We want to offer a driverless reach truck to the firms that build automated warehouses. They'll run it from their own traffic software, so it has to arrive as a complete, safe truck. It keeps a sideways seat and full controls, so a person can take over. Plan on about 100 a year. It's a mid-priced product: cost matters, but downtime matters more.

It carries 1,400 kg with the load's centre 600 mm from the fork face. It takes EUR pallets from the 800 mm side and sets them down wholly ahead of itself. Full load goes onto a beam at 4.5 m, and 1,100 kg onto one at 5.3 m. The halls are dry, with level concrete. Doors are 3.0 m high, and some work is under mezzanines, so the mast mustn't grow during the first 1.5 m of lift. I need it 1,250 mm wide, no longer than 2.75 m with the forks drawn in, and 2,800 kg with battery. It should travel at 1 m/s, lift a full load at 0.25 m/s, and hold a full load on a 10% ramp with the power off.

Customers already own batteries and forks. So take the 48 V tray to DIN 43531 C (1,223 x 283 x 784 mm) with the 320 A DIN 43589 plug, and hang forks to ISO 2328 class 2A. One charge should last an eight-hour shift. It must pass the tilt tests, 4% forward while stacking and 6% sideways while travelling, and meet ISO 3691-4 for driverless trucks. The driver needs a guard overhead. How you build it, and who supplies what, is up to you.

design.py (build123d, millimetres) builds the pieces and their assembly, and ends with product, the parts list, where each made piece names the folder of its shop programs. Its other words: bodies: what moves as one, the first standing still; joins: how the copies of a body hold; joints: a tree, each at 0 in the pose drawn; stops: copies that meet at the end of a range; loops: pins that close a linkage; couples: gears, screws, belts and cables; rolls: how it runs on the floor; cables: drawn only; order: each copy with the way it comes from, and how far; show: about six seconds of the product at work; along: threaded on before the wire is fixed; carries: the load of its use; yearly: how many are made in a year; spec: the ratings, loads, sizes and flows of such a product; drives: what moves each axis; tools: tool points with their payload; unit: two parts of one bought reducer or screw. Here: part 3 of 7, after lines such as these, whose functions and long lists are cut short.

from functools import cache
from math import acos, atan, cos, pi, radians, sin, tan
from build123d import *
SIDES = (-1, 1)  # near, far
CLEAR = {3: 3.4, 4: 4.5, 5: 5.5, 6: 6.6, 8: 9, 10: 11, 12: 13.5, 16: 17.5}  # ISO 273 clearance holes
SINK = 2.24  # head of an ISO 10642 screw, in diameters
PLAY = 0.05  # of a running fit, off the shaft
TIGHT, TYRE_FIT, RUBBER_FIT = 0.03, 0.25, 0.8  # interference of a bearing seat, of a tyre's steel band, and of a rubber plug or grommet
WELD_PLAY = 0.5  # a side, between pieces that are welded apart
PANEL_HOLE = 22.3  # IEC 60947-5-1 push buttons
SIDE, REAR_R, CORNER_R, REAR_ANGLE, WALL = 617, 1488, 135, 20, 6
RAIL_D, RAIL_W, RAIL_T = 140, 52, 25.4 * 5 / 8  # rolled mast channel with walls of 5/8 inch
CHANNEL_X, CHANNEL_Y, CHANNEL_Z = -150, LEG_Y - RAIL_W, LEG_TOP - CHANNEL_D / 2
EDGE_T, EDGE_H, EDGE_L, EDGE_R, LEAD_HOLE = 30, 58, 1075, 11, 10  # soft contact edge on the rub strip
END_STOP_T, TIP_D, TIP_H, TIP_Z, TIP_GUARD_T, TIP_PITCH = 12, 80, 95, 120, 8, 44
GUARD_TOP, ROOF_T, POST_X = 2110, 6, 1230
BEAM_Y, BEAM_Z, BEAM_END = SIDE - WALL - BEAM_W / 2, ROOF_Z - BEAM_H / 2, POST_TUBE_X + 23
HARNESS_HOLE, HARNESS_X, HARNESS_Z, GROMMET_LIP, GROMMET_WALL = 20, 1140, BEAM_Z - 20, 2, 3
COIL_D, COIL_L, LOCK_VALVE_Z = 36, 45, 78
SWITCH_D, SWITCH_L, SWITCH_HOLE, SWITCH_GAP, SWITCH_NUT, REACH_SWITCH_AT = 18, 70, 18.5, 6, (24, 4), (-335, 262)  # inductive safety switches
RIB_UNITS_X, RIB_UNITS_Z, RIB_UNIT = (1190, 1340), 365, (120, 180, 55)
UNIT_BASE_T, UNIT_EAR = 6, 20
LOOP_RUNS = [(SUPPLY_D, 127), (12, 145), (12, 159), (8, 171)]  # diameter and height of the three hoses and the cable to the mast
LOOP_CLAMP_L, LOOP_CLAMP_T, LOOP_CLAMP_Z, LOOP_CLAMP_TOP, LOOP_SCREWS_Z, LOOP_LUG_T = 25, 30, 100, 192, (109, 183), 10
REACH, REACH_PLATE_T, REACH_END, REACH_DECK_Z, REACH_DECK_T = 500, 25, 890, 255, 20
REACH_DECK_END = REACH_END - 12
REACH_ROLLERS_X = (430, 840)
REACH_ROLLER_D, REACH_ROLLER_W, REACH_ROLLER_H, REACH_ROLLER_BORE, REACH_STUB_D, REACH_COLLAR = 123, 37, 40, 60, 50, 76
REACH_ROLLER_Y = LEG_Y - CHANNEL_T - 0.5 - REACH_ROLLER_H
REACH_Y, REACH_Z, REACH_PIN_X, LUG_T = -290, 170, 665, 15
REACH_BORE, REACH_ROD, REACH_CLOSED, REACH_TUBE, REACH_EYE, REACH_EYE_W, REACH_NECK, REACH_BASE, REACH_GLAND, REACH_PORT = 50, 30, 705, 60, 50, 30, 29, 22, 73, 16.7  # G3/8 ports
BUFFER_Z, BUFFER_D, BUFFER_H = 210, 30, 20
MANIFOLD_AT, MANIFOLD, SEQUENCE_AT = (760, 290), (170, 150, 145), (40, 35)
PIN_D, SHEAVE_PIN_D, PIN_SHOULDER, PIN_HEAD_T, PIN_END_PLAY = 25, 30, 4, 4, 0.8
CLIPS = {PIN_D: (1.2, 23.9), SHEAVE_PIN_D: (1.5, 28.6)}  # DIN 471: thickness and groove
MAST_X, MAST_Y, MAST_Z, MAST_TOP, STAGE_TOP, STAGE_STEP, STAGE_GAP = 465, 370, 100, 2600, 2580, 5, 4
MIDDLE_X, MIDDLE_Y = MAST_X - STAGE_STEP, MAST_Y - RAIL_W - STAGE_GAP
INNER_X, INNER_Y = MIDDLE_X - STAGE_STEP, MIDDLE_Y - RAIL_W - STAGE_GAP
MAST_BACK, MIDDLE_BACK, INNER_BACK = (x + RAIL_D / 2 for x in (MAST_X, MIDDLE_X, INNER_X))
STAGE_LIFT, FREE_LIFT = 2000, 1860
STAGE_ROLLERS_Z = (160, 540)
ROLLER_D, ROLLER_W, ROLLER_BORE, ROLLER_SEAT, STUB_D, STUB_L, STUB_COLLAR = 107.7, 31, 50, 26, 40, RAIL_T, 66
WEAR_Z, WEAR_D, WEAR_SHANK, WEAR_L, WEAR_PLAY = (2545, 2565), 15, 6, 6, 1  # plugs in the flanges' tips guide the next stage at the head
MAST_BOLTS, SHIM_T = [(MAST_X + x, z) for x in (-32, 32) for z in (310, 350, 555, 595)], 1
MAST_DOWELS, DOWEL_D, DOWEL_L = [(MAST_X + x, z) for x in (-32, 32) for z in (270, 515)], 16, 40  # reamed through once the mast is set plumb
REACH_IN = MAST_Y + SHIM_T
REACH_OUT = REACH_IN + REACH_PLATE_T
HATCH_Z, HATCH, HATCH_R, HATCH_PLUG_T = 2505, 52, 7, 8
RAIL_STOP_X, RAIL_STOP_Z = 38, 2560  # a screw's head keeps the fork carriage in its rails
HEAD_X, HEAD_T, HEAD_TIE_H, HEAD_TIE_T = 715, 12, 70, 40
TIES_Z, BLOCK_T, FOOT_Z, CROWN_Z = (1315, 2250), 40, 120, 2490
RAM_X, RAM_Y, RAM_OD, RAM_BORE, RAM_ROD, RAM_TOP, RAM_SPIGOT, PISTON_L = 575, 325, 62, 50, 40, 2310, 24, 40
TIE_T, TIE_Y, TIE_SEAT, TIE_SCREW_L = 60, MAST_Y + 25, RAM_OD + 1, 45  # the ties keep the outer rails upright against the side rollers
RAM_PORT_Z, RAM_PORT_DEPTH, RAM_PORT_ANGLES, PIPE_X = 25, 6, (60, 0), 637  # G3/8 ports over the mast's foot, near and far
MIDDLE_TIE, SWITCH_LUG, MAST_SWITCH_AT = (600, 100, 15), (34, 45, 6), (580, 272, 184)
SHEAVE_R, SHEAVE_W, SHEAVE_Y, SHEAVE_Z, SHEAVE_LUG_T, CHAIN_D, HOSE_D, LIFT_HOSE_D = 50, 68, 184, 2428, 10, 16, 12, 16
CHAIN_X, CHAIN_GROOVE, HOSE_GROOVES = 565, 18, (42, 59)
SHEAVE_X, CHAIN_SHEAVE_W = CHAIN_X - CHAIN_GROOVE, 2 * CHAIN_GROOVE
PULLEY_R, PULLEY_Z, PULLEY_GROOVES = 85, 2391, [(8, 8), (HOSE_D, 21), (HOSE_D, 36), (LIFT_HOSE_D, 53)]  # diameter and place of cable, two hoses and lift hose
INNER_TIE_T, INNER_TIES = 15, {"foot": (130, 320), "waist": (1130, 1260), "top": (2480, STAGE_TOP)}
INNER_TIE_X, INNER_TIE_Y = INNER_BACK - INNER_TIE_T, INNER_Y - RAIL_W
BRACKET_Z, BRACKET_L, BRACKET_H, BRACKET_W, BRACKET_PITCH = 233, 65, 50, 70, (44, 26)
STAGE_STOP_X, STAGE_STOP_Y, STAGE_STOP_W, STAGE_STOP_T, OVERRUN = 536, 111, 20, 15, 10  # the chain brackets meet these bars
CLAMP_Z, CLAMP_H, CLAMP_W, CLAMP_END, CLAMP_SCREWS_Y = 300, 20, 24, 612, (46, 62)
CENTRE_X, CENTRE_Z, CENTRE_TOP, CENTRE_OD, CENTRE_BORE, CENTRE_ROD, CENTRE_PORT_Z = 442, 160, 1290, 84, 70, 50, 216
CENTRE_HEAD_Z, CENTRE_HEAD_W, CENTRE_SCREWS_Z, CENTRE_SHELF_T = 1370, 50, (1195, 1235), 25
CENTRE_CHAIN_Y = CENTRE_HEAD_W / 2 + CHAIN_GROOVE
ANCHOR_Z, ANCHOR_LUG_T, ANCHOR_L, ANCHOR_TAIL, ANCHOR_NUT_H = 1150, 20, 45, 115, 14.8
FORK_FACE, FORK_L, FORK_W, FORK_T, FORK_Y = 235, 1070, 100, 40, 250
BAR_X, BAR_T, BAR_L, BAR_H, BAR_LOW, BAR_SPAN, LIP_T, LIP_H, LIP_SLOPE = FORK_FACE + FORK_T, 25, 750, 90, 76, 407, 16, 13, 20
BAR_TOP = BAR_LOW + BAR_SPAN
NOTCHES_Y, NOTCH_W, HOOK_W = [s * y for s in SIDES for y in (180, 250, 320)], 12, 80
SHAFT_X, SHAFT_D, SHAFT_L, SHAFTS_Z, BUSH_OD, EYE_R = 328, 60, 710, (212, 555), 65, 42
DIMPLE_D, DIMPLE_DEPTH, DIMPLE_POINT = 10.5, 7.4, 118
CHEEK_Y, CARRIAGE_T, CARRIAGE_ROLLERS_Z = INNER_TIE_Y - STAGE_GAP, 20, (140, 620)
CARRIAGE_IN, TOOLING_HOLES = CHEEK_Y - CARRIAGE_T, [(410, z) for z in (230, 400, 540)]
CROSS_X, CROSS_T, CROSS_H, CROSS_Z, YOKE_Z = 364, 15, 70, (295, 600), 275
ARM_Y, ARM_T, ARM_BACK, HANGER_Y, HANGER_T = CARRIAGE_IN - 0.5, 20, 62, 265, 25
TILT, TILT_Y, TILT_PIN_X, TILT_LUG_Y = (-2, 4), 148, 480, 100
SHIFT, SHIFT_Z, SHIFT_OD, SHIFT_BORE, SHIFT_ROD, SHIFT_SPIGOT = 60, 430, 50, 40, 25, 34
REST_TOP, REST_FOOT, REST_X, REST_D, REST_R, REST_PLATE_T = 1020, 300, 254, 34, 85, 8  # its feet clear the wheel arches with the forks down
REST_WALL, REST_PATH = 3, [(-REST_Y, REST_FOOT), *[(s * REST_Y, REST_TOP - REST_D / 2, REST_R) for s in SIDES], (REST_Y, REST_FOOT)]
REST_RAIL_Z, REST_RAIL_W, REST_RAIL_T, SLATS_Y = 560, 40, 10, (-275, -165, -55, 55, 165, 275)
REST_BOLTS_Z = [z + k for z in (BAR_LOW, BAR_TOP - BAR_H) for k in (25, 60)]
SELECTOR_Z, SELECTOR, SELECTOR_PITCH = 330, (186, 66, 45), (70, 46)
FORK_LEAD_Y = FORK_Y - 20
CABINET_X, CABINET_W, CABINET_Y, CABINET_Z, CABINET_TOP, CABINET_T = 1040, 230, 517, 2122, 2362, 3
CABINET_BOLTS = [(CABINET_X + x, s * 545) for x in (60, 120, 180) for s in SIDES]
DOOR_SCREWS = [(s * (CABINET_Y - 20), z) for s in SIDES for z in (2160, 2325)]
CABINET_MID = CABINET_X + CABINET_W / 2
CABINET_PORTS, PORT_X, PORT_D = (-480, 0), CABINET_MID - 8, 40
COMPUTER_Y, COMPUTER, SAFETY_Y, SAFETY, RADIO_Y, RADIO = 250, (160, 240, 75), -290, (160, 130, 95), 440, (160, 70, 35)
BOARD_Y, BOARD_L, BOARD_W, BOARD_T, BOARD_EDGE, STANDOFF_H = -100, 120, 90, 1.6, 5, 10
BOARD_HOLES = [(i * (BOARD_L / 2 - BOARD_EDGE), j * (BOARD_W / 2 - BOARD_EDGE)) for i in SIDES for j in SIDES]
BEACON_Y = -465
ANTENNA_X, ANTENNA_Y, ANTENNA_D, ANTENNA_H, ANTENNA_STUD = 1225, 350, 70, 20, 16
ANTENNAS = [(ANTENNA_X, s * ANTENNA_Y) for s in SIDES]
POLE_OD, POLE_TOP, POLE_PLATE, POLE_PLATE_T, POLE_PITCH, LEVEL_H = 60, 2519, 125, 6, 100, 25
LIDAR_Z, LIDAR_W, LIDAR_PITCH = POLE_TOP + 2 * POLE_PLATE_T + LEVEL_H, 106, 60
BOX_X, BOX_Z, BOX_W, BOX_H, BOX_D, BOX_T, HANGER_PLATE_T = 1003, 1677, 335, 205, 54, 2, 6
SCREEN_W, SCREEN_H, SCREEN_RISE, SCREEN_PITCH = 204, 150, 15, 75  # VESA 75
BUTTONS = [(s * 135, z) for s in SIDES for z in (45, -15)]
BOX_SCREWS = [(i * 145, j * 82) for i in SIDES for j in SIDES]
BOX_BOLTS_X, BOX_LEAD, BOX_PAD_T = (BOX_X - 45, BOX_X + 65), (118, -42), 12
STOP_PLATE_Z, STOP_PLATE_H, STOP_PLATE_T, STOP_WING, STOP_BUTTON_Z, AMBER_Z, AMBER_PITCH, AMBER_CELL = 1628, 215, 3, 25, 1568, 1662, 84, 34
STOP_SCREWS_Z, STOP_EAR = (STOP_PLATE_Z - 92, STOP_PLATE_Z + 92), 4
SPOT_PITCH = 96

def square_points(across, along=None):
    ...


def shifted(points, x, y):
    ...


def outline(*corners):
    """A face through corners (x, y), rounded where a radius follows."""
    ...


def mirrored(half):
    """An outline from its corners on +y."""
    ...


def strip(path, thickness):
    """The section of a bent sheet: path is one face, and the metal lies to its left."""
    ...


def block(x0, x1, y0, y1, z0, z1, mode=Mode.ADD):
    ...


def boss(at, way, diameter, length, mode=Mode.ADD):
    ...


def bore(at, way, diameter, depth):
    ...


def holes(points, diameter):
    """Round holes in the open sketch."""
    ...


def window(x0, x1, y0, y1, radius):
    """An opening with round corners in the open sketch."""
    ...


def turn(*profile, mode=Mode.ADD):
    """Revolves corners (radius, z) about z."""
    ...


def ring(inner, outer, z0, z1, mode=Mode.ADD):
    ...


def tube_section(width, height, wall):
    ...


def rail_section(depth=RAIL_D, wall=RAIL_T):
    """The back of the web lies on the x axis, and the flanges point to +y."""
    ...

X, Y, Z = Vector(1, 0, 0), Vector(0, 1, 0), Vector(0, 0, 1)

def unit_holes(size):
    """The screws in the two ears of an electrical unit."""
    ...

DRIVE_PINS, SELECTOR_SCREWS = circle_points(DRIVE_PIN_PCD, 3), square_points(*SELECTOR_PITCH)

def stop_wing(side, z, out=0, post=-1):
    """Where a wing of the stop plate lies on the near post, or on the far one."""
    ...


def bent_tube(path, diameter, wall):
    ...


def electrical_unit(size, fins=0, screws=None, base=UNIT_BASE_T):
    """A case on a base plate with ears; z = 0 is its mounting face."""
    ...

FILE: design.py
def make_switch_nut():
    with BuildPart() as nut:
        hexagon(SWITCH_NUT[0], 0, SWITCH_NUT[1])
        Hole(SWITCH_D / 2)
    return nut.part


def make_steering_amplifier():
    return electrical_unit(RIB_UNIT)


def make_converter():
    return electrical_unit(RIB_UNIT, 7)


# ---------------------------------------------------------------- reach carriage

def make_reach_plate():
    foot, top, toe = MAST_Z, REACH_DECK_Z + REACH_DECK_T, REACH_ROLLERS_X[0] - 45
    with BuildPart() as plate:
        with BuildSketch():
            add(outline((toe, foot, 15), (REACH_END, foot, 15), (REACH_END, top, 10), (605, top, 30), (605, 420, 60), (MAST_X + 65, 620, 25), (MAST_X - 65, 620, 25), (MAST_X - 65, 260, 30),
                        (toe, 220, 30)))
            holes([(x, CHANNEL_Z) for x in REACH_ROLLERS_X], REACH_STUB_D)
            holes(MAST_BOLTS, CLEAR[12])
            holes(MAST_DOWELS, DOWEL_D)
        extrude(amount=REACH_PLATE_T)
    return plate.part


def make_mast_shim():
    """Picked for thickness, so that the mast bolts need not bend the reach plates."""
    (x0, z0), (x1, z1) = min(MAST_DOWELS), max(MAST_BOLTS)
    with BuildPart() as shim:
        with BuildSketch():
            with Locations(((x0 + x1) / 2, (z0 + z1) / 2)):
                RectangleRounded(x1 - x0 + 40, z1 - z0 + 40, 10)
            holes(MAST_BOLTS, CLEAR[12])
            holes(MAST_DOWELS, DOWEL_D + 1)
        extrude(amount=SHIM_T)
    return shim.part


MANIFOLD_SCREWS = shifted([(x, -y) for x, y in unit_holes(MANIFOLD)], *MANIFOLD_AT)


def make_reach_deck():
    with BuildPart() as plate:
        with BuildSketch():
            add(mirrored([(790, 150, 60), (REACH_DECK_END, 230, 20), (REACH_DECK_END, REACH_IN), (625, REACH_IN)]))
            holes(MANIFOLD_SCREWS, 6)
        extrude(amount=REACH_DECK_T)
    return plate.part


def make_mast_ledge():
    with BuildPart() as bar:
        with BuildSketch():
            Rectangle(45, 2 * REACH_IN, align=(Align.MIN, Align.CENTER))
        extrude(amount=FOOT_Z - MAST_Z)
    return bar.part


def make_rod_lug():
    with BuildPart() as plate:
        with BuildSketch():
            add(outline((-32, -32, 25), (32, -32, 25), (32, REACH_DECK_Z - REACH_Z), (-32, REACH_DECK_Z - REACH_Z)))
            holes([(0, 0)], PIN_D)
        extrude(amount=LUG_T)
    return plate.part


def roller_stub(spigot, length, collar, height, seat):
    """z = 0 lies on the plate or rail that it is welded into."""
    r, s, c, end = spigot / 2 - 0.1, (seat + TIGHT) / 2, collar / 2, height + ROLLER_SEAT
    with BuildPart() as stub:
        turn((0, -length), (r - 1, -length), (r, 1 - length), (r, 0), (c, 0), (c, height), (s, height), (s, end - 1), (s - 1, end), (0, end))
    return stub.part


def make_roller_stub():  # its end is dressed flush with the web, which the side rollers run on
    return roller_stub(STUB_D, STUB_L, STUB_COLLAR, STAGE_GAP, ROLLER_BORE)


def make_reach_stub():
    return roller_stub(REACH_STUB_D, REACH_PLATE_T - 2, REACH_COLLAR, REACH_ROLLER_Y - REACH_OUT, REACH_ROLLER_BORE)


def combined_roller(diameter, width, height, seat):
    r, s = diameter / 2, seat / 2
    with BuildPart() as roller:  # the side-thrust roller stands out of its face
        turn((s, 0), (s + 11, 0), (s + 11, 1), (r, 1, 3), (r, width, 3), (s + 5, width), (s + 5, height - 2.5), (0, height - 2.5), (0, ROLLER_SEAT + 1), (s, ROLLER_SEAT + 1))
        block(-9, 9, -14, 14, height - 2.5, height)
    return roller.part


def make_combined_roller():
    return combined_roller(ROLLER_D, ROLLER_W, RAIL_W - RAIL_T - 0.2, ROLLER_BORE)


def make_reach_roller():
    return combined_roller(REACH_ROLLER_D, REACH_ROLLER_W, REACH_ROLLER_H, REACH_ROLLER_BORE)


def reach_eye(x, way):
    with BuildPart() as eye:
        boss((x, -REACH_EYE_W / 2, 0), Y, REACH_EYE, REACH_EYE_W)
        block(x, x + way * REACH_NECK, -REACH_EYE_W / 2, REACH_EYE_W / 2, -0.4 * REACH_EYE, 0.4 * REACH_EYE)
        bore((x, -REACH_EYE_W / 2, 0), Y, PIN_D + 0.2, REACH_EYE_W)
    return eye.part


REACH_FRONT = REACH_CLOSED - REACH_NECK - 12
REACH_PORTS, REACH_PIPE_X = (REACH_NECK + REACH_BASE + 4, REACH_FRONT - REACH_GLAND), 370

def make_reach_barrel():
    """The rear pin lies along y at the origin, and the rod points to +x."""
    with BuildPart() as barrel:
        boss((REACH_NECK, 0, 0), X, REACH_TUBE, REACH_FRONT - REACH_NECK)
        chamfer(barrel.edges().filter_by(GeomType.CIRCLE), 2)
        with BuildSketch(Plane.YZ.offset(REACH_FRONT - 10)):
            Circle(REACH_TUBE / 2)
            Circle(REACH_TUBE / 2 - 1, mode=Mode.SUBTRACT)
        extrude(amount=1.5, mode=Mode.SUBTRACT)  # the joint of the screwed gland
        for x in (*REACH_PORTS, REACH_PIPE_X):
            boss((x, 0, 0), Z, REACH_PORT + 8, REACH_TUBE / 2 + 16)
        boss((REACH_PIPE_X, 0, REACH_TUBE / 2 + 8), X, 12, REACH_PORTS[1] - REACH_PIPE_X)  # a steel pipe brings the rod side's port back into the body
        for x in (REACH_PORTS[0], REACH_PIPE_X):
            bore((x, 0, REACH_TUBE / 2 + 12), Z, REACH_PORT, 4)
        bore((REACH_NECK + REACH_BASE, 0, 0), X, REACH_BORE, REACH_PORTS[1] - REACH_NECK - REACH_BASE)
        bore((REACH_PORTS[1] - 1, 0, 0), X, REACH_ROD + 0.1, REACH_GLAND + 2)
        add(reach_eye(0, 1))
    return barrel.part


def cylinder_eye(hole, outside, width):
    with BuildPart() as eye:
        with BuildSketch(Plane.XZ):
            Circle(outside / 2)
            Circle(hole / 2, mode=Mode.SUBTRACT)
        extrude(amount=width / 2, both=True)
    return eye.part


def make_reach_rod():
    tail = REACH_NECK + REACH_BASE
    with BuildPart() as rod:
        boss((tail, 0, 0), X, REACH_BORE - 0.1, PISTON_L)
        boss((tail, 0, 0), X, REACH_ROD, REACH_CLOSED - REACH_NECK + 2 - tail)
        add(reach_eye(REACH_CLOSED, -1))
    return rod.part


def headed_pin(d, grip):
    """z = 0 is the underside of its head; a circlip holds the other end."""
    r, head, groove, slot = d / 2 - PLAY / 2, d / 2 + PIN_SHOULDER, CLIPS[d][1] / 2, -grip - CLIPS[d][0] - 0.1
    with BuildPart() as pin:
        turn((0, PIN_HEAD_T), (head - 0.5, PIN_HEAD_T), (head, PIN_HEAD_T - 0.5), (head, 0), (r, 0), (r, -grip), (groove, -grip), (groove, slot), (r, slot), (r, slot - 1.7), (r - 0.5, slot - 2.2), (0, slot - 2.2))
    return pin.part


REACH_GRIP, SHEAVE_GRIP = REACH_EYE_W + 2 + 2 * LUG_T + PIN_END_PLAY, SHEAVE_W + 2 * (WELD_PLAY + SHEAVE_LUG_T) + PIN_END_PLAY
CHAIN_GRIP = SHEAVE_GRIP - SHEAVE_W + CHAIN_SHEAVE_W
HEAD_GRIP, TILT_GRIP = CENTRE_HEAD_W + 2 * SHEAVE_W + PIN_END_PLAY, CHEEK_Y - TILT_LUG_Y + PIN_END_PLAY


def make_reach_pin():
    return headed_pin(PIN_D, REACH_GRIP)


def make_sheave_pin():
    return headed_pin(SHEAVE_PIN_D, SHEAVE_GRIP)


def make_chain_pin():
    return headed_pin(SHEAVE_PIN_D, CHAIN_GRIP)


def make_head_pin():
    return headed_pin(SHEAVE_PIN_D, HEAD_GRIP)


def make_tilt_pin():
    return headed_pin(PIN_D, TILT_GRIP)


def circlip(d):
    thickness, r = CLIPS[d][0], CLIPS[d][1] / 2
    with BuildPart() as clip:
        with BuildSketch():
            Circle(r + 3)
            with Locations((r + 1.5, 0)):
                RectangleRounded(6, 11, 2)
            Circle(r, mode=Mode.SUBTRACT)
            window(0, 30, -1, 1, 0.5)
        extrude(amount=thickness)
    return clip.part


def make_circlip():
    return circlip(PIN_D)


def make_sheave_circlip():
    return circlip(SHEAVE_PIN_D)


def make_buffer():
    with BuildPart() as buffer:
        turn((0, -END_STOP_T), (4, -END_STOP_T), (4, 0), (BUFFER_D / 2, 0), (BUFFER_D / 2, BUFFER_H, 3), (0, BUFFER_H))
    return buffer.part


def make_mast_manifold():
    with BuildPart() as manifold:
        add(electrical_unit(MANIFOLD))
        boss((SEQUENCE_AT[0], MANIFOLD[1] / 2 - UNIT_EAR, SEQUENCE_AT[1]), Y, COIL_D, COIL_L)  # sequence valve
    return manifold.part


LOOP_SCREWS = [(0, z) for z in LOOP_SCREWS_Z]


def make_clamp_lug():  # one is welded to the bulkhead, and one under the reach deck
    with BuildPart() as plate:
        with BuildSketch():
            with Locations((0, LOOP_CLAMP_Z)):
                Rectangle(LOOP_CLAMP_L, REACH_DECK_Z - LOOP_CLAMP_Z, align=(Align.CENTER, Align.MIN))
            holes(LOOP_SCREWS, 6)
        extrude(amount=LOOP_LUG_T)
    return plate.part


def make_loop_clamp():
    """z = 0 lies on its lug; two screws draw its halves onto the hoses."""
    with BuildPart() as clamp:
        with BuildSketch():
            with Locations((0, LOOP_CLAMP_Z)):
                RectangleRounded(LOOP_CLAMP_L, LOOP_CLAMP_TOP - LOOP_CLAMP_Z, 3, align=(Align.CENTER, Align.MIN))
            holes(LOOP_SCREWS, CLEAR[6])
        extrude(amount=LOOP_CLAMP_T)
        for d, z in LOOP_RUNS:
            bore((-LOOP_CLAMP_L / 2, z, LOOP_CLAMP_T / 2), X, d, LOOP_CLAMP_L)
    return clamp.part


# ---------------------------------------------------------------- mast

WEAR_PLUGS = [(s * (RAIL_D - RAIL_T) / 2, z) for s in SIDES for z in WEAR_Z]


def wear_plug_holes():
    for x, z in WEAR_PLUGS:
        bore((x, RAIL_W, z), -Y, WEAR_SHANK, WEAR_L + 1)


def make_outer_rail():
    """z = 0 is the floor."""
    with BuildPart() as rail:
        extrude(Pos(0, 0, MAST_Z) * rail_section(), MAST_TOP - MAST_Z)
        for x, z in MAST_BOLTS:
            bore((x - MAST_X, 0, z), Y, 12, RAIL_T)
        for x, z in MAST_DOWELS:
            bore((x - MAST_X, 0, z), Y, DOWEL_D, RAIL_T)
        wear_plug_holes()
        with BuildSketch(Plane.XZ):  # hatch
            with Locations((0, HATCH_Z)):
                RectangleRounded(HATCH, HATCH, HATCH_R)
        extrude(amount=-RAIL_T, mode=Mode.SUBTRACT)
    return rail.part


def make_hatch_plug():
    """Welded in and dressed flush inside the rail, so that the side rollers run over it."""
    with BuildPart() as plate:
        with BuildSketch():
            RectangleRounded(HATCH - PLAY, HATCH - PLAY, HATCH_R)
        extrude(amount=HATCH_PLUG_T)
    return plate.part


def stage_rail(side):
    with BuildPart() as rail:
        extrude(Pos(0, 0, MAST_Z) * rail_section(), STAGE_TOP - MAST_Z)
        for z in STAGE_ROLLERS_Z:
            bore((-side * STAGE_STEP, 0, z), Y, STUB_D, RAIL_T)
        bore((side * RAIL_STOP_X, 0, RAIL_STOP_Z), Y, 12, RAIL_T)
        wear_plug_holes()
    return rail.part


def make_near_stage_rail():
    return stage_rail(-1)


def make_far_stage_rail():
    return stage_rail(1)


def make_wear_plug():
    """z = 0 lies on the flange's tip; the next stage's web slides on the head."""
    r, s, top = WEAR_D / 2, (WEAR_SHANK + TIGHT) / 2, STAGE_GAP - WEAR_PLAY
    with BuildPart() as plug:
        turn((0, -WEAR_L), (s - 0.5, -WEAR_L), (s, 1 - WEAR_L), (s, 0), (r, 0), (r, top - 0.5), (r - 0.5, top), (0, top))
    return plug.part


RAMS = [(RAM_X, s * RAM_Y) for s in SIDES]


def make_mast_foot():
    with BuildPart() as plate:
        with BuildSketch():
            add(mirrored([(548, 304, 4), (MAST_BACK, 318), (MAST_BACK, MAST_Y - 1), (622, MAST_Y - 1, 15)]))
            holes(RAMS, RAM_SPIGOT + 1)
            holes([(CHAIN_X, s * (SHEAVE_Y + SHEAVE_R)) for s in SIDES], CLEAR[16])
        extrude(amount=BLOCK_T)
    return plate.part


def mast_tie_blank(seat):
    with BuildSketch() as blank:
        add(mirrored([(620, 275, 20), (RAM_X - 5, 275, 5), (RAM_X - 5, 318), (MAST_BACK, 318), (MAST_BACK, TIE_Y, 10), (660, TIE_Y, 60)]))
        holes(RAMS, seat)
    return blank.sketch


def make_mast_tie():
    with BuildPart() as plate:
        extrude(mast_tie_blank(TIE_SEAT), TIE_T)
        for s in SIDES:  # a screw steadies each ram
            bore((RAM_X, s * RAM_Y, TIE_T / 2), Y * s, 10, MAST_Y)
    return plate.part


def make_head_plate():
    with BuildPart() as plate:
        with BuildSketch():
            add(outline((MAST_BACK, 2425), (HEAD_X, MAST_TOP - HEAD_TIE_H, 10), (HEAD_X, MAST_TOP, 10), (MAST_BACK, MAST_TOP)))
        extrude(amount=HEAD_T)
    return plate.part


def flat_bar(length, height, thickness):
    with BuildPart() as bar:
        with BuildSketch():
            Rectangle(length, height, align=(Align.CENTER, Align.MIN))
        extrude(amount=thickness)
    return bar.part


def make_head_tie():
    """Lies along y."""
    with BuildPart() as tube:
        extrude(Plane.XZ * tube_section(HEAD_TIE_T, HEAD_TIE_H - 10, 5), MAST_Y - HEAD_T, both=True)
    return tube.part


def make_middle_tie():
    return flat_bar(*MIDDLE_TIE)


def make_switch_lug():  # its switch sees the middle tie while the stages are down
    w, h, t = SWITCH_LUG
    with BuildPart() as plate:
        with BuildSketch():
            add(outline((-w / 2, 0), (w / 2, 0), (w / 2, h, 8), (-w / 2, h, 8)))
            holes([(0, MAST_SWITCH_AT[2] - FOOT_Z - BLOCK_T)], SWITCH_HOLE)
        extrude(amount=t)
    return plate.part


def make_crown():
    with BuildPart() as plate:
        with BuildSketch():
            add(mirrored([(MIDDLE_BACK + 6, 255, 5), (MIDDLE_BACK, 262), (MIDDLE_BACK, MIDDLE_Y), (MAST_BACK + 6, MIDDLE_Y, 4), (RAM_X - 28, MAST_Y - HEAD_T - 4, 15), (640, MAST_Y - HEAD_T - 4, 30)]))
            holes(RAMS, RAM_SPIGOT + 1)
        extrude(amount=BLOCK_T)
    return plate.part


def sheave_lug(z):
    with BuildPart() as plate:
        with BuildSketch():
            add(outline((-30, -32, 26), (30, -32, 26), (55, CROWN_Z - z), (-55, CROWN_Z - z)))
            holes([(0, 0)], SHEAVE_PIN_D)
        extrude(amount=SHEAVE_LUG_T)
    return plate.part


def make_sheave_lug():
    return sheave_lug(SHEAVE_Z)


def make_pulley_lug():
    return sheave_lug(PULLEY_Z)


def make_stage_stop():
    return flat_bar(STAGE_STOP_W, CROWN_Z - BRACKET_Z - BRACKET_H - STAGE_LIFT - OVERRUN, STAGE_STOP_T)


def sheave_hub(width):
    with BuildPart() as hub:  # inner ring and rollers
        turn((SHEAVE_PIN_D / 2, 0), (20, 0), (20, 6), (28, 6), (28, width - 6), (20, width - 6), (20, width), (SHEAVE_PIN_D / 2, width))
    return hub.part


def sheave(radius, width, grooves):
    """Each groove is the diameter of what runs in it, its place and its width; radius is that of the runs' middles."""
    rim = radius + 7
    with BuildPart() as wheel:
        turn((20.5, 1), (rim, 1), (rim, width - 1), (20.5, width - 1), (20.5, width - 5.9), (28.05, width - 5.9), (28.05, 5.9), (20.5, 5.9))
        for d, z, wide in grooves:
            ring(2 * radius - d - 1, 2 * rim + 2, z - wide / 2, z + wide / 2, Mode.SUBTRACT)
    return wheel.part


CHAIN_WAY = (CHAIN_D, CHAIN_GROOVE, 24)


def make_sheave_hub():
    return sheave_hub(SHEAVE_W)


def make_sheave():
    return sheave(SHEAVE_R, SHEAVE_W, [CHAIN_WAY, *[(HOSE_D, z, HOSE_D + 1) for z in HOSE_GROOVES]])


def make_chain_sheave_hub():
    return sheave_hub(CHAIN_SHEAVE_W)


def make_chain_sheave():
    return sheave(SHEAVE_R, CHAIN_SHEAVE_W, [CHAIN_WAY])


def make_hose_pulley_hub():
    return sheave_hub(SHEAVE_W)


def make_hose_pulley():  # the crown, close above it, keeps the hoses in their grooves
    return sheave(PULLEY_R, SHEAVE_W, [(d, z, d + 1) for d, z in PULLEY_GROOVES])


def make_hose_clamp():
    """It holds the hoses and the cable to the inner stage; x = 0 lies on the foot tie."""
    with BuildPart() as clamp:
        block(0, CLAMP_END - INNER_BACK, PULLEY_R - CLAMP_W / 2, PULLEY_R + CLAMP_W / 2, 0, CLAMP_H)
        chamfer(clamp.edges().filter_by(Axis.Y).group_by(Axis.X)[-1], 3)
        block(0, UNIT_BASE_T, CLAMP_SCREWS_Y[0] - 9, PULLEY_R, 0, CLAMP_H)
        for d, x in PULLEY_GROOVES:
            bore((SHEAVE_X + x - INNER_BACK, PULLEY_R, 0), Z, d, CLAMP_H)
        for y in CLAMP_SCREWS_Y:
            bore((0, y, CLAMP_H / 2), X, CLEAR[6], UNIT_BASE_T)
    return clamp.part


RAM_FLOOR = 50  # thickness of a side ram's base, with its port and hose-burst valve


def make_side_ram():
    """z = 0 stands on the mast's foot."""
    top, end = RAM_TOP - FOOT_Z - BLOCK_T, RAM_FLOOR + PISTON_L + STAGE_LIFT
    with BuildPart() as barrel:
        turn((0, -BLOCK_T), (RAM_SPIGOT / 2, -BLOCK_T), (RAM_SPIGOT / 2, 0), (RAM_OD / 2, 0), (RAM_OD / 2, top), (RAM_ROD / 2 + 0.05, top), (RAM_ROD / 2 + 0.05, end), (RAM_BORE / 2, end), (RAM_BORE / 2, RAM_FLOOR), (0, RAM_FLOOR))
        bore((0, 0, -BLOCK_T), Z, 10, 25)
        bore((RAM_OD / 2, 0, RAM_PORT_Z), -X, REACH_PORT + 8, RAM_PORT_DEPTH / 2)  # spot face
        bore((RAM_OD / 2, 0, RAM_PORT_Z), -X, REACH_PORT, RAM_PORT_DEPTH)
    return barrel.part


def make_side_ram_rod():
    top, r = CROWN_Z - FOOT_Z - BLOCK_T, RAM_BORE / 2 - 0.05
    with BuildPart() as rod:
        turn((0, RAM_FLOOR), (r, RAM_FLOOR), (r, RAM_FLOOR + PISTON_L), (RAM_ROD / 2, RAM_FLOOR + PISTON_L), (RAM_ROD / 2, top), (RAM_SPIGOT / 2, top), (RAM_SPIGOT / 2, top + BLOCK_T), (0, top + BLOCK_T))
        bore((0, 0, top + BLOCK_T), -Z, 10, 25)
    return rod.part


def make_large_washer():
    with BuildPart() as washer:
        ring(10.5, 30, 0, 2.5)
    return washer.part


BRACKET_SCREWS = [p for s in SIDES for p in shifted(square_points(*BRACKET_PITCH), s * (SHEAVE_Y - SHEAVE_R), BRACKET_Z + BRACKET_H / 2)]
CLAMP_SCREWS = [(y, CLAMP_Z + CLAMP_H / 2) for y in CLAMP_SCREWS_Y]


def inner_tie(which, openings=(), hose_way=None):
    z0, z1 = INNER_TIES[which]
    with BuildPart() as plate:
        with BuildSketch():
            add(outline((-INNER_TIE_Y, z0), (INNER_TIE_Y, z0), (INNER_TIE_Y, z1), (-INNER_TIE_Y, z1)))
            for points, diameter in openings:
                holes(points, diameter)
            if hose_way:
                window(*hose_way, 8)
        extrude(amount=INNER_TIE_T)
    return plate.part


def make_inner_foot_tie():
    return inner_tie("foot", [(BRACKET_SCREWS, 12), (CLAMP_SCREWS, 6)], (18, PULLEY_R + 9, CENTRE_PORT_Z - 12, CLAMP_Z - 8))


def make_inner_waist_tie():
    with BuildPart() as plate:
        add(inner_tie("waist"))
        with Locations(*[(0, z, INNER_TIE_T) for z in CENTRE_SCREWS_Z]):  # the heads lie flush, to pass the hose pulley's pin
            CounterSinkHole(CLEAR[10] / 2, SINK * 10 / 2, counter_sink_angle=90)
    return plate.part


def make_inner_top_tie():
    return inner_tie("top")


def make_ram_shelf():
    with BuildPart() as plate:
        with BuildSketch():
            add(mirrored([(-44, 50, 25), (INNER_TIE_X - CENTRE_X - 20, CARRIAGE_IN - 8, 10), (INNER_TIE_X - CENTRE_X, CARRIAGE_IN - 8)]))
            holes([(0, 0)], RAM_SPIGOT + 1)
        extrude(amount=CENTRE_SHELF_T)
    return plate.part


def make_anchor_lug():
    back = INNER_TIE_X - CENTRE_X - SHEAVE_R
    with BuildPart() as plate:
        with BuildSketch():
            add(outline((-17, -17, 10), (back, -17), (back, 17), (-17, 17, 10)))
            holes([(0, 0)], CLEAR[16])
        extrude(amount=ANCHOR_LUG_T)
    return plate.part


def make_chain_bracket():
    """A solid block; x = 0 lies on the foot tie."""
    with BuildPart() as bar:
        block(0, BRACKET_L, -BRACKET_W / 2, BRACKET_W / 2, 0, BRACKET_H)
        bore((CHAIN_X - INNER_BACK, 0, 0), Z, CLEAR[16], BRACKET_H)
        for y, z in square_points(*BRACKET_PITCH):
            bore((0, y, BRACKET_H / 2 + z), X, CLEAR[12], BRACKET_L)
    return bar.part


def make_chain_anchor():
    """z = 0 is the root of its M16 tail."""
    with BuildPart() as anchor:
        block(-10, 10, -12, 12, 0, ANCHOR_L)
        boss((0, 0, 0), -Z, 16, ANCHOR_TAIL)
    return anchor.part


CENTRE_FLOOR = 90  # thickness of the centre ram's base, with its hose-burst valve
CENTRE_PORT_WAY = Vector(SHEAVE_X + PULLEY_GROOVES[-1][1] - CENTRE_X, PULLEY_R).normalized()  # toward the lift hose


def make_centre_ram():
    top, end, pad = CENTRE_TOP - CENTRE_Z, CENTRE_FLOOR + PISTON_L + FREE_LIFT / 2, INNER_TIE_X - CENTRE_X
    with BuildPart() as barrel:
        turn((0, -CENTRE_SHELF_T), (RAM_SPIGOT / 2, -CENTRE_SHELF_T), (RAM_SPIGOT / 2, 0), (CENTRE_OD / 2, 0), (CENTRE_OD / 2, top), (CENTRE_ROD / 2 + 0.05, top), (CENTRE_ROD / 2 + 0.05, end),
             (CENTRE_BORE / 2, end), (CENTRE_BORE / 2, CENTRE_FLOOR), (0, CENTRE_FLOOR))
        block(CENTRE_BORE / 2 + 1, pad, -14, 14, CENTRE_SCREWS_Z[0] - CENTRE_Z - 18, CENTRE_SCREWS_Z[1] - CENTRE_Z + 18)
        boss((0, 0, CENTRE_PORT_Z - CENTRE_Z), CENTRE_PORT_WAY, 26, 53)
        for z in CENTRE_SCREWS_Z:
            bore((pad, 0, z - CENTRE_Z), -X, 10, 22)
    return barrel.part


def make_centre_ram_rod():
    top, r = CENTRE_HEAD_Z - CENTRE_Z, CENTRE_BORE / 2 - 0.05
    with BuildPart() as rod:
        turn((0, CENTRE_FLOOR), (r, CENTRE_FLOOR), (r, CENTRE_FLOOR + PISTON_L), (CENTRE_ROD / 2, CENTRE_FLOOR + PISTON_L), (CENTRE_ROD / 2, top - 30), (0, top - 30))
        extrude(Plane.XZ * outline((-28, top - 30), (28, top - 30), (28, top + 28, 20), (-28, top + 28, 20)), CENTRE_HEAD_W / 2, both=True)
        keeper, wide = top + SHEAVE_R + 11, CENTRE_HEAD_W / 2 + SHEAVE_W  # a strap over both sheaves keeps slack chains and hoses on them
        block(-8, 8, -CENTRE_HEAD_W / 2 + 3, CENTRE_HEAD_W / 2 - 3, top, keeper)
        block(-15, 15, -wide, wide, keeper, keeper + 5)
        bore((0, -CENTRE_HEAD_W, top), Y, SHEAVE_PIN_D, 2 * CENTRE_HEAD_W)
    return rod.part


# ---------------------------------------------------------------- fork carriage; z = 0 is the underside of the forks

def make_carriage_cheek():
    low, high, back, top, nose = *SHAFTS_Z, INNER_TIE_X - 4, CROSS_Z[1] + CROSS_H, SHAFT_X - EYE_R
    with BuildPart() as plate:
        with BuildSketch():
            add(outline((400, 95, 15), (back, 95, 15), (back, low + 40, 20), (440, 330, 60), (440, 520, 60), (back - 6, 575, 30), (back - 6, top, 25), (CROSS_X, top, 10), (CROSS_X, high + EYE_R, 10),
                        (nose, high + EYE_R, 35), (nose, high - 40, 30), (CROSS_X - 22, high - EYE_R, 20), (CROSS_X, high - 75, 20), (CROSS_X, YOKE_Z - 3), (CROSS_X + 12, YOKE_Z - 20), (CROSS_X + 12, 130, 20)))
            holes([(INNER_X, z) for z in CARRIAGE_ROLLERS_Z], STUB_D)
            holes([(SHAFT_X, high)], BUSH_OD)
            holes([(TILT_PIN_X, low)], PIN_D)
            holes(TOOLING_HOLES, CLEAR[6])
        extrude(amount=CARRIAGE_T)
    return plate.part


def make_chain_yoke():
    with BuildPart() as plate:
        with BuildSketch():
            add(mirrored([(CROSS_X, CARRIAGE_IN), (430, CARRIAGE_IN)]))
            holes([(CENTRE_X, 0)], CENTRE_OD + 12)
            holes([(CENTRE_X - SHEAVE_R, s * CENTRE_CHAIN_Y) for s in SIDES], CLEAR[16])
        extrude(amount=CARRIAGE_T)
    return plate.part


def make_lower_cross_bar():
    with BuildPart() as bar:
        with BuildSketch():
            Rectangle(2 * CARRIAGE_IN, CROSS_H, align=(Align.CENTER, Align.MIN))
            for s in SIDES:  # hoses and cable to the selector valve
                window(s * 57, s * 94, 16, 54, 8)
            holes(shifted(SELECTOR_SCREWS, 0, SELECTOR_Z - CROSS_Z[0]), 6)
        extrude(amount=CROSS_T)
    return bar.part


def make_upper_cross_bar():
    return flat_bar(2 * CARRIAGE_IN, CROSS_H, CROSS_T)


def make_tilt_lug():
    with BuildPart() as plate:
        with BuildSketch():
            add(outline((385, YOKE_Z), (TILT_PIN_X - 35, SHAFTS_Z[0] - 26, 20), (TILT_PIN_X + 26, SHAFTS_Z[0] - 26, 20), (TILT_PIN_X + 26, SHAFTS_Z[0] + 40, 20), (430, YOKE_Z)))
            holes([(TILT_PIN_X, SHAFTS_Z[0])], PIN_D)
        extrude(amount=LUG_T)
    return plate.part


DIMPLES_Z = [SHAFT_L / 2 + s * (ARM_Y - ARM_T / 2) for s in SIDES]


def make_tilt_shaft():
    r = SHAFT_D / 2 - PLAY / 2
    with BuildPart() as shaft:
        turn((0, 0), (r - 0.4, 0), (r, 1.5), (r, SHAFT_L - 1.5), (r - 0.4, SHAFT_L), (0, SHAFT_L))
        cone = DIMPLE_D / 2 / tan(radians(DIMPLE_POINT / 2))
        for z in DIMPLES_Z:  # the set screws of the arms sit in these
            revolve(Plane((0, r - DIMPLE_DEPTH, z), X, Z) * outline((0, 0), (DIMPLE_D / 2, cone), (DIMPLE_D / 2, r), (0, r)), Axis((0, 0, z), Y), mode=Mode.SUBTRACT)
    return shaft.part


def make_tilt_arm():
    low, high = SHAFTS_Z
    with BuildPart() as arm:
        with BuildSketch():
            belly = [(24, CROSS_Z[0] + CROSS_H + 5, 20), (ARM_BACK, SHIFT_Z - 25, 30), (ARM_BACK, high - 55, 40)]  # between the cross bars; it takes the sideshift cylinder's thrust
            add(outline((-25, low), (24, low), *belly, (24, high), (-18, high), (-18, SHIFT_Z + 42, 20), (-25, SHIFT_Z + 22, 20)))
            with Locations((0, low), (0, high)):
                SlotOverall(2 * EYE_R + 6, 2 * EYE_R - 8, rotation=90)
            holes([(0, low), (0, high)], SHAFT_D)
            holes([(0, SHIFT_Z)], SHIFT_SPIGOT)
        extrude(amount=ARM_T)
        bore((0, low, ARM_T / 2), -Y, 10, 2 * EYE_R)
        bore((0, high, ARM_T / 2), Y, 10, 2 * EYE_R)
    return arm.part


def bush(length):
    with BuildPart() as sleeve:
        ring(SHAFT_D, BUSH_OD, 0, length)
    return sleeve.part


def make_pivot_bush():
    return bush(CARRIAGE_T)


def make_slide_bush():
    return bush(HANGER_T)


TILT_REACH, TILT_PISTON = TILT_PIN_X - SHAFT_X, 32


def make_tilt_barrel():
    """The pin lies along y at the origin, and the rod points to +z."""
    with BuildPart() as barrel:
        add(cylinder_eye(PIN_D + 0.1, 44, 2 * (CARRIAGE_IN - TILT_Y) - 3))
        turn((0, 14), (26, 14), (26, 92), (12.55, 92), (12.55, 69), (20, 69), (20, 19), (0, 19))
    return barrel.part


def make_tilt_rod():
    with BuildPart() as rod:
        with Locations((0, 0, TILT_REACH)):
            add(cylinder_eye(SHAFT_D + 0.1, 2 * EYE_R, 24))
        turn((0, TILT_PISTON), (19.95, TILT_PISTON), (19.95, TILT_PISTON + 12), (12.5, TILT_PISTON + 12), (12.5, TILT_REACH - 45), (11, TILT_REACH - 35), (0, TILT_REACH - 35))
    return rod.part


def make_shift_barrel():
    end, room, r = ARM_Y - ARM_T, SHIFT + PISTON_L / 2, SHIFT_ROD / 2 + 0.05
    half = [(SHIFT_BORE / 2, room), (r, room), (r, ARM_Y), (SHIFT_SPIGOT / 2 - 0.2, ARM_Y), (SHIFT_SPIGOT / 2 - 0.2, end), (SHIFT_OD / 2, end)]
    with BuildPart() as barrel:
        turn(*half, *[(r, -z) for r, z in half[::-1]])
    return barrel.part


def make_shift_rod():
    with BuildPart() as rod:
        boss((0, 0, -HANGER_Y), Z, SHIFT_ROD, 2 * HANGER_Y)
        Cylinder(SHIFT_BORE / 2 - 0.05, PISTON_L)
        for s in SIDES:
            bore((0, 0, s * HANGER_Y), Z * -s, 12, 28)
    return rod.part


def make_hanger():
    low, high, front, nose, back = *SHAFTS_Z, BAR_X + BAR_T, SHAFT_X - EYE_R, SHAFT_X + EYE_R
    with BuildPart() as plate:
        with BuildSketch():
            add(outline((front, BAR_LOW + 18), (front + 25, BAR_LOW + 18, 10), (back, low - EYE_R, 40), (back, high + EYE_R, 35), (nose, high + EYE_R, 35), (nose, high - 30, 15), (front + 9, high - 44, 4),
                        (front + 9, BAR_TOP - 16), (front, BAR_TOP - 22), (front, low + 60, 20), (nose, low + 30, 20), (nose, low - 30, 15), (front, low - 44)))
            holes([(SHAFT_X, low), (SHAFT_X, high)], BUSH_OD)
            holes([(SHAFT_X, SHIFT_Z)], CLEAR[12])
        extrude(amount=HANGER_T)
    return plate.part


def tap_bar_ends():
    for s in SIDES:
        for z in REST_BOLTS_Z[:2]:
            bore((s * BAR_L / 2, z - BAR_LOW, BAR_T / 2), X * -s, 10, 26)


def make_upper_fork_bar():
    with BuildPart() as bar:
        with BuildSketch():
            Rectangle(BAR_L, BAR_H, align=(Align.CENTER, Align.MIN))
            for y in NOTCHES_Y:
                window(y - NOTCH_W / 2, y + NOTCH_W / 2, BAR_H - LIP_H, BAR_H + LIP_H, 3)
        extrude(amount=BAR_T)
        behind = outline((BAR_H - LIP_H, LIP_T), (BAR_H, LIP_T - LIP_H * tan(radians(LIP_SLOPE))), (BAR_H, BAR_T), (BAR_H - LIP_H, BAR_T))
        extrude(Plane.YZ * behind, BAR_L, both=True, mode=Mode.SUBTRACT)  # the back of the lip is milled to the slope of ISO 2328
        tap_bar_ends()
    return bar.part


def make_lower_fork_bar():
    with BuildPart() as bar:
        with BuildSketch():
            Rectangle(BAR_L, BAR_H, align=(Align.CENTER, Align.MIN))
            window(-HOOK_W / 2 - 5, HOOK_W / 2 + 5, -LIP_H, LIP_H + 3, 3)  # ISO 2328 slot, where a fork's lower hook swings out
        extrude(amount=BAR_T)
        block(-BAR_L, BAR_L, 0, LIP_H, LIP_T, BAR_T, Mode.SUBTRACT)
        tap_bar_ends()
    return bar.part


def make_fork():
    """The origin lies under the heel, in the face of the shank."""
    t, lip, top = FORK_T, FORK_T + LIP_T + 0.5, BAR_TOP + 25
    with BuildPart() as fork:
        blade = outline((-FORK_L, t), (-FORK_L, t - 10), (-FORK_L / 2, 0), (t, 0, 45), (t, top), (0, top, 10), (0, t, 20))
        extrude(Plane.XZ * blade, FORK_W / 2, both=True)
        fillet(fork.edges().filter_by(Axis.Z).group_by(Axis.X)[0], 30)
        upper = outline((t, BAR_TOP), (lip, BAR_TOP), (lip, BAR_TOP - LIP_H + 1), (lip + 14, BAR_TOP - LIP_H + 1), (lip + 14, top, 10), (t, top))
        lower = outline((t, BAR_LOW - 0.4), (lip, BAR_LOW - 0.4), (lip, BAR_LOW + LIP_H - 1), (lip + 8, BAR_LOW + LIP_H - 1), (lip + 8, BAR_LOW - 24, 8), (t, BAR_LOW - 24))
        for hook in (upper, lower):
            extrude(Plane.XZ * hook, HOOK_W / 2, both=True)
        bore((-FORK_L, 0, t - 5), X, 6, 2)  # window of the tip sensor
        bore((t + LIP_T / 2, 0, BAR_TOP), Z, 12, 30)
    return fork.part


def make_fork_latch():
    with BuildPart() as pin:
        turn((0, -36), (5.7, -36), (5.7, -25), (6, -25), (6, 0), (9, 0), (9, 3), (4, 3), (4, 6), (9, 6), (9, 11, 2), (0, 11))
    return pin.part


def make_rest_hoop():
    return bent_tube(REST_PATH, REST_D, REST_WALL)


def make_hoop_plug():
    r = REST_D / 2 - REST_WALL + RUBBER_FIT / 2
    with BuildPart() as plug:
        turn((0, 4), (REST_D / 2, 4, 2), (REST_D / 2, 0), (r, 0), (r, -11), (r - 1, -12), (r - 2.5, -12), (r - 2.5, 1), (0, 1))
    return plug.part


def make_rest_plate():
    with BuildPart() as plate:
        with BuildSketch():
            back, waist, top = BAR_X + BAR_T + 1, SHAFT_X - SHAFT_D / 2 - 8, REST_RAIL_Z + REST_RAIL_T + 15  # it passes the ends of both shafts
            add(outline((BAR_X - 12, BAR_LOW, 10), (back, BAR_LOW, 10), (back, BAR_LOW + BAR_H - 5, 20), (waist, BAR_LOW + BAR_H + 15, 20), (waist, BAR_TOP - BAR_H - 15, 20), (back, BAR_TOP - BAR_H + 5, 20),
                        (back, BAR_TOP - 5, 20), (waist, BAR_TOP + 15, 20), (waist, top, 15), (FORK_FACE + 2, top, 10), (FORK_FACE + 2, REST_FOOT - 15, 10)))
            holes([(BAR_X + BAR_T / 2, z) for z in REST_BOLTS_Z], CLEAR[10])
        extrude(amount=REST_PLATE_T)
    return plate.part


SENSOR_Y = -340


def make_rest_rail():
    with BuildPart() as bar:
        with BuildSketch():
            Rectangle(REST_RAIL_W, BAR_L)
            holes([(0, SENSOR_Y + s * 18) for s in SIDES], CLEAR[5])
            holes([(0, s * FORK_LEAD_Y) for s in SIDES], LEAD_HOLE)  # leads of the fork tip sensors
        extrude(amount=REST_RAIL_T)
    return bar.part


def make_rest_slat():
    return flat_bar(30, REST_TOP - REST_D - REST_RAIL_Z - REST_RAIL_T, REST_PLATE_T)


def make_selector_valve():
    return electrical_unit(SELECTOR, screws=SELECTOR_SCREWS)


def make_pallet_camera():
    with BuildPart() as camera:
        with BuildSketch():
            with Locations((12, 0)):
                RectangleRounded(60, 64, 8)
        extrude(amount=48)
        bore((-18, 0, 24), X, 26, 2)  # lens
        for s in SIDES:
            bore((0, s * 18, 0), Z, 5, 12)
    return camera.part


# ---------------------------------------------------------------- self-driving kit

def floor_unit_screws(size, y):
    return shifted(square_points(size[0] - 30, size[1] - 30)[::3], CABINET_MID, y)


CABINET_UNIT_SCREWS = floor_unit_screws(COMPUTER, COMPUTER_Y) + floor_unit_screws(SAFETY, SAFETY_Y) + floor_unit_screws(RADIO, RADIO_Y)
POLE_BOLTS = square_points(POLE_PITCH)


def make_cabinet():
    """Back and top in one piece; z = 0 is the underside of the floor."""
    high, t = CABINET_TOP - CABINET_Z, CABINET_T
    with BuildPart() as case:
        extrude(Plane.XZ * strip([(CABINET_X + CABINET_W, 0), (CABINET_X + CABINET_W, high, 2 * t), (CABINET_X, high)], t), CABINET_Y, both=True)
        with Locations(*shifted(POLE_BOLTS, CABINET_MID, 0)):
            Hole(CLEAR[8] / 2)
        with Locations((CABINET_MID, 0)):
            Hole(PORT_D / 2)
        with Locations((CABINET_MID, BEACON_Y), *ANTENNAS):
            Hole(PANEL_HOLE / 2)
    return case.part

def make_cabinet_floor():
    with BuildPart() as plate:
        with BuildSketch():
            with Locations((CABINET_X, 0)):
                Rectangle(CABINET_W - CABINET_T, 2 * CABINET_Y, align=(Align.MIN, Align.CENTER))
            holes(CABINET_UNIT_SCREWS, CLEAR[5])
            holes(shifted(BOARD_HOLES, CABINET_MID, BOARD_Y), 3)
            holes([(PORT_X, y) for y in CABINET_PORTS], PORT_D)
        extrude(amount=CABINET_T)
    return plate.part


CLINCH_HOLE = 5.4


def make_cabinet_near_end():
    """z = 0 lies on the roof and y = 0 on the cabinet's end; a foot is bent outward and a door post inward."""
    t, high, lift = CABINET_T, CABINET_TOP - GUARD_TOP, CABINET_Z - GUARD_TOP
    with BuildPart() as end:
        extrude(Plane.YZ.offset(CABINET_X + 2 * t) * strip([(-50, 0), (0, 0, 2 * t), (0, high)], t), CABINET_W - 2 * t)
        post = strip([(CABINET_X, 35), (CABINET_X, -t, 2 * t), (CABINET_X + 4 * t, -t)], t)
        extrude(Pos(0, 0, lift + 3 * t) * post, high - lift - 6 * t)
        for x, y in CABINET_BOLTS[::2]:
            bore((x, y + CABINET_Y, 0), Z, CLEAR[8], t)
        for y, z in DOOR_SCREWS[:2]:
            bore((CABINET_X, y + CABINET_Y, z - GUARD_TOP), X, CLINCH_HOLE, t)
    return end.part


def make_cabinet_far_end():
    with BuildPart() as end:
        add(make_cabinet_near_end().mirror(Plane.XZ))
    return end.part


def make_cabinet_door():
    with BuildPart() as door:
        with BuildSketch():
            add(outline(*[(y, z, 4) for y, z in ((-CABINET_Y, CABINET_Z), (CABINET_Y, CABINET_Z), (CABINET_Y, CABINET_TOP), (-CABINET_Y, CABINET_TOP))]))
            holes(DOOR_SCREWS, CLEAR[4])
            for y in range(-420, 421, 280):  # vents
                for z in (2280, 2300, 2320):
                    window(y - 60, y + 60, z - 3, z + 3, 2.5)
        extrude(amount=BOX_T)
    return door.part


def floor_unit(size, fins=0):
    """A closed case that is screwed down from below."""
    with BuildPart() as unit:
        with BuildSketch():
            RectangleRounded(size[0], size[1], 5)
        extrude(amount=size[2])
        for k in range(fins):
            y = (k - (fins - 1) / 2) * 16
            block(-size[0], size[0], y - 5, y + 5, size[2] - 15, size[2], Mode.SUBTRACT)
        for x, y in floor_unit_screws(size, 0):
            bore((x - CABINET_MID, y, 0), Z, 5, 12)
    return unit.part


def make_computer():
    return floor_unit(COMPUTER, 13)


def make_safety_controller():
    return floor_unit(SAFETY)


def make_radio():
    return floor_unit(RADIO)


def make_interface_board():
    with BuildPart() as board:
        with BuildSketch():
            Rectangle(BOARD_L, BOARD_W)
            holes(BOARD_HOLES, 3.2)
        extrude(amount=BOARD_T)
    return board.part


def make_board_standoff():
    with BuildPart() as standoff:
        with BuildSketch():
            RegularPolygon(2.75, 6, major_radius=False)
        extrude(amount=STANDOFF_H)
        boss((0, 0, 0), -Z, 3, 6)
        bore((0, 0, STANDOFF_H), -Z, 3, 7)
    return standoff.part


def pole_plate(extra=()):
    with BuildPart() as plate:
        with BuildSketch():
            RectangleRounded(POLE_PLATE, POLE_PLATE, 10)
            holes(POLE_BOLTS, CLEAR[8])
            holes([(0, 0)], HARNESS_HOLE)
            if extra:
                holes(extra, CLEAR[5])
        extrude(amount=POLE_PLATE_T)
    return plate.part


def make_pole_flange():
    return pole_plate()


def make_level_plate():
    return pole_plate(square_points(LIDAR_PITCH))


def make_pole():
    with BuildPart() as tube:
        ring(POLE_OD - 6, POLE_OD, 0, POLE_TOP - CABINET_TOP - POLE_PLATE_T)
    return tube.part


def make_level_spacer():
    with BuildPart() as sleeve:
        ring(8.4, 15, 0, LEVEL_H)
    return sleeve.part


def make_lidar():
    with BuildPart() as lidar:
        with BuildSketch():
            RectangleRounded(LIDAR_W, LIDAR_W, 42)
        extrude(amount=72)
        chamfer(lidar.edges().group_by(Axis.Z)[-1], 10)
        for x, y in square_points(LIDAR_PITCH):
            bore((x, y, 0), Z, 5, 12)
    return lidar.part


def make_lidar_window():
    with BuildPart() as head:
        turn((0, 72), (36, 72), (33, 130, 6), (0, 130))
    return head.part


def make_beacon():
    with BuildPart() as base:
        turn((0, -16), (11, -16), (11, 0), (22, 0), (22, 35), (0, 35))
    return base.part


def make_beacon_lens():
    with BuildPart() as lens:
        turn((0, 35), (22, 35), (22, 130, 6), (0, 130))
        for z in (65, 96):
            ring(42, 46, z, z + 2, Mode.SUBTRACT)
    return lens.part


def make_antenna():
    with BuildPart() as puck:
        turn((0, -ANTENNA_STUD), (11, -ANTENNA_STUD), (11, 0), (ANTENNA_D / 2, 0), (ANTENNA_D / 2 - 3, ANTENNA_H, 8), (0, ANTENNA_H))
    return puck.part


def make_panel_nut():
    with BuildPart() as nut:
        ring(22, 29, 0, 6)
    return nut.part


def make_panel_hanger():
    """The back of the touch panel's box, with the arm that it hangs by; the origin is the middle of the box."""
    w, h, top = BOX_W / 2, BOX_H / 2, BEAM_Z - BOX_Z + 30
    with BuildPart() as plate:
        with BuildSketch():
            add(outline((-w, -h, 5), (w, -h, 5), (w, h, 5), (52, h, 15), (52, 190, 60), (92, top - 110, 60), (92, top, 10), (-72, top, 10), (-72, top - 110, 60), (-32, 190, 60), (-32, h, 15), (-w, h, 5)))
            holes([(x - BOX_X, BEAM_Z - BOX_Z) for x in BOX_BOLTS_X], CLEAR[8])
            holes(shifted(square_points(SCREEN_PITCH), 0, SCREEN_RISE), CLEAR[4])
            holes(BOX_SCREWS, 5)
            holes([BOX_LEAD], HARNESS_HOLE)
        extrude(amount=HANGER_PLATE_T)
    return plate.part


def make_panel_box():
    """z = 0 is the open back; four sides are bent from the face."""
    w, h, r, t = BOX_W / 2, BOX_H / 2, 2 * BOX_T, BOX_T
    with BuildPart() as box:
        extrude(Plane.XZ * strip([(w, 0), (w, BOX_D, r), (-w, BOX_D, r), (-w, 0)], t), h - r - 0.5, both=True)
        extrude(Plane.YZ * strip([(h, 0), (h, BOX_D, r), (-h, BOX_D, r), (-h, 0)], t), w - r - 0.5, both=True)
        with BuildSketch(Plane.XY.offset(BOX_D)):
            with Locations((0, SCREEN_RISE)):
                RectangleRounded(SCREEN_W - 14, SCREEN_H - 14, 2)
            with Locations(*BUTTONS):
                Circle(PANEL_HOLE / 2)
            with Locations(*BOX_SCREWS):
                Circle(CLEAR[5] / 2)
        extrude(amount=-t, mode=Mode.SUBTRACT)
    return box.part


def make_box_spacer():
    with BuildPart() as sleeve:
        ring(5.3, 10, 0, BOX_D - BOX_T)
    return sleeve.part


def make_touch_panel():
    with BuildPart() as panel:
        block(8 - SCREEN_W / 2, SCREEN_W / 2 - 8, 8 - SCREEN_H / 2, SCREEN_H / 2 - 8, 0, BOX_D)
        with BuildSketch(Plane.XY.offset(BOX_D)):
            RectangleRounded(SCREEN_W, SCREEN_H, 6)
        extrude(amount=6)
        block(-77, 77, -46, 46, BOX_D + 4, BOX_D + 6, Mode.SUBTRACT)
        for x, y in square_points(SCREEN_PITCH):
            bore((x, y, 0), Z, 4, 10)
    return panel.part


def make_touch_glass():
    with BuildPart() as glass:
        block(-77, 77, -46, 46, BOX_D + 4, BOX_D + 5.5)
    return glass.part


def make_push_button():
    with BuildPart() as button:
        turn((0, -34), (11, -34), (11, 0), (14.5, 0), (14.5, 9, 1.5), (11.5, 9), (11.5, 12, 1), (0, 12))
    return button.part


def stop_place(z, out=0, post=-1):
    """A place on the flat middle of a stop plate."""
    return stop_wing(0, z, STOP_PLATE_T + out, post)


def make_stop_plate():
    """z = 0 touches the post; both wings are bent back to lie on it."""
    wing = radians(STOP_WING)
    half, t = CORNER_R * tan(wing / 2), STOP_PLATE_T
    tip = (half + (half + 13) * cos(wing), -(half + 13) * sin(wing))
    with BuildPart() as plate:
        extrude(Plane.XZ * strip([(-tip[0], tip[1]), (-half, 0, t), (half, 0, t), tip], t), STOP_PLATE_H / 2, both=True)
        with Locations((0, STOP_BUTTON_Z - STOP_PLATE_Z)):
            Hole(PANEL_HOLE / 2)
        with Locations((0, AMBER_Z - STOP_PLATE_Z)):
            Hole(HARNESS_HOLE / 2)
            with Locations((0, -AMBER_PITCH / 2), (0, AMBER_PITCH / 2)):
                Hole(1.5)
        with Locations(*[stop_wing(0, STOP_PLATE_Z).inverse() * stop_wing(s, z) for s in SIDES for z in STOP_SCREWS_Z]):
            Hole(CLEAR[4] / 2, 2 * t)
    return plate.part


def make_stop_button():
    with BuildPart() as body:  # with its yellow disc
        turn((0, -44), (11, -44), (11, 0), (30, 0), (30, 1.5), (14.75, 1.5), (14.75, 12), (0, 12))
    return body.part


def make_stop_head():
    with BuildPart() as head:
        turn((0, 12), (11, 12), (11, 20), (20, 22), (20, 36, 7), (0, 39))
    return head.part


def make_amber_lamp():
    with BuildPart() as lamp:
        with BuildSketch():
            RectangleRounded(48, 104, 6)
        extrude(amount=16)
        fillet(lamp.edges().group_by(Axis.Z)[-1], 4)
        with Locations((0, -AMBER_PITCH / 2, 16), (0, AMBER_PITCH / 2, 16)):
            CounterBoreHole(CLEAR[3] / 2, 4, 9)
        with Locations((0, -AMBER_CELL / 2, 16), (0, AMBER_CELL / 2, 16)):  # the lens has three cells
            Box(48, 2, 2, mode=Mode.SUBTRACT)
    return lamp.part


def make_spotlight():
    with BuildPart() as lamp:
        with BuildSketch():
            SlotOverall(SPOT_PITCH + 22, 34)
            holes([(s * SPOT_PITCH / 2, 0) for s in SIDES], CLEAR[4])
        extrude(amount=4)
        turn((0, 0), (26, 0), (26, 20), (38, 50), (38, 85), (0, 85))
    return lamp.part


def make_spot_lens():
    with BuildPart() as lens:
        turn((0, 85), (34, 85), (34, 90), (12, 98, 60), (0, 98))
    return lens.part
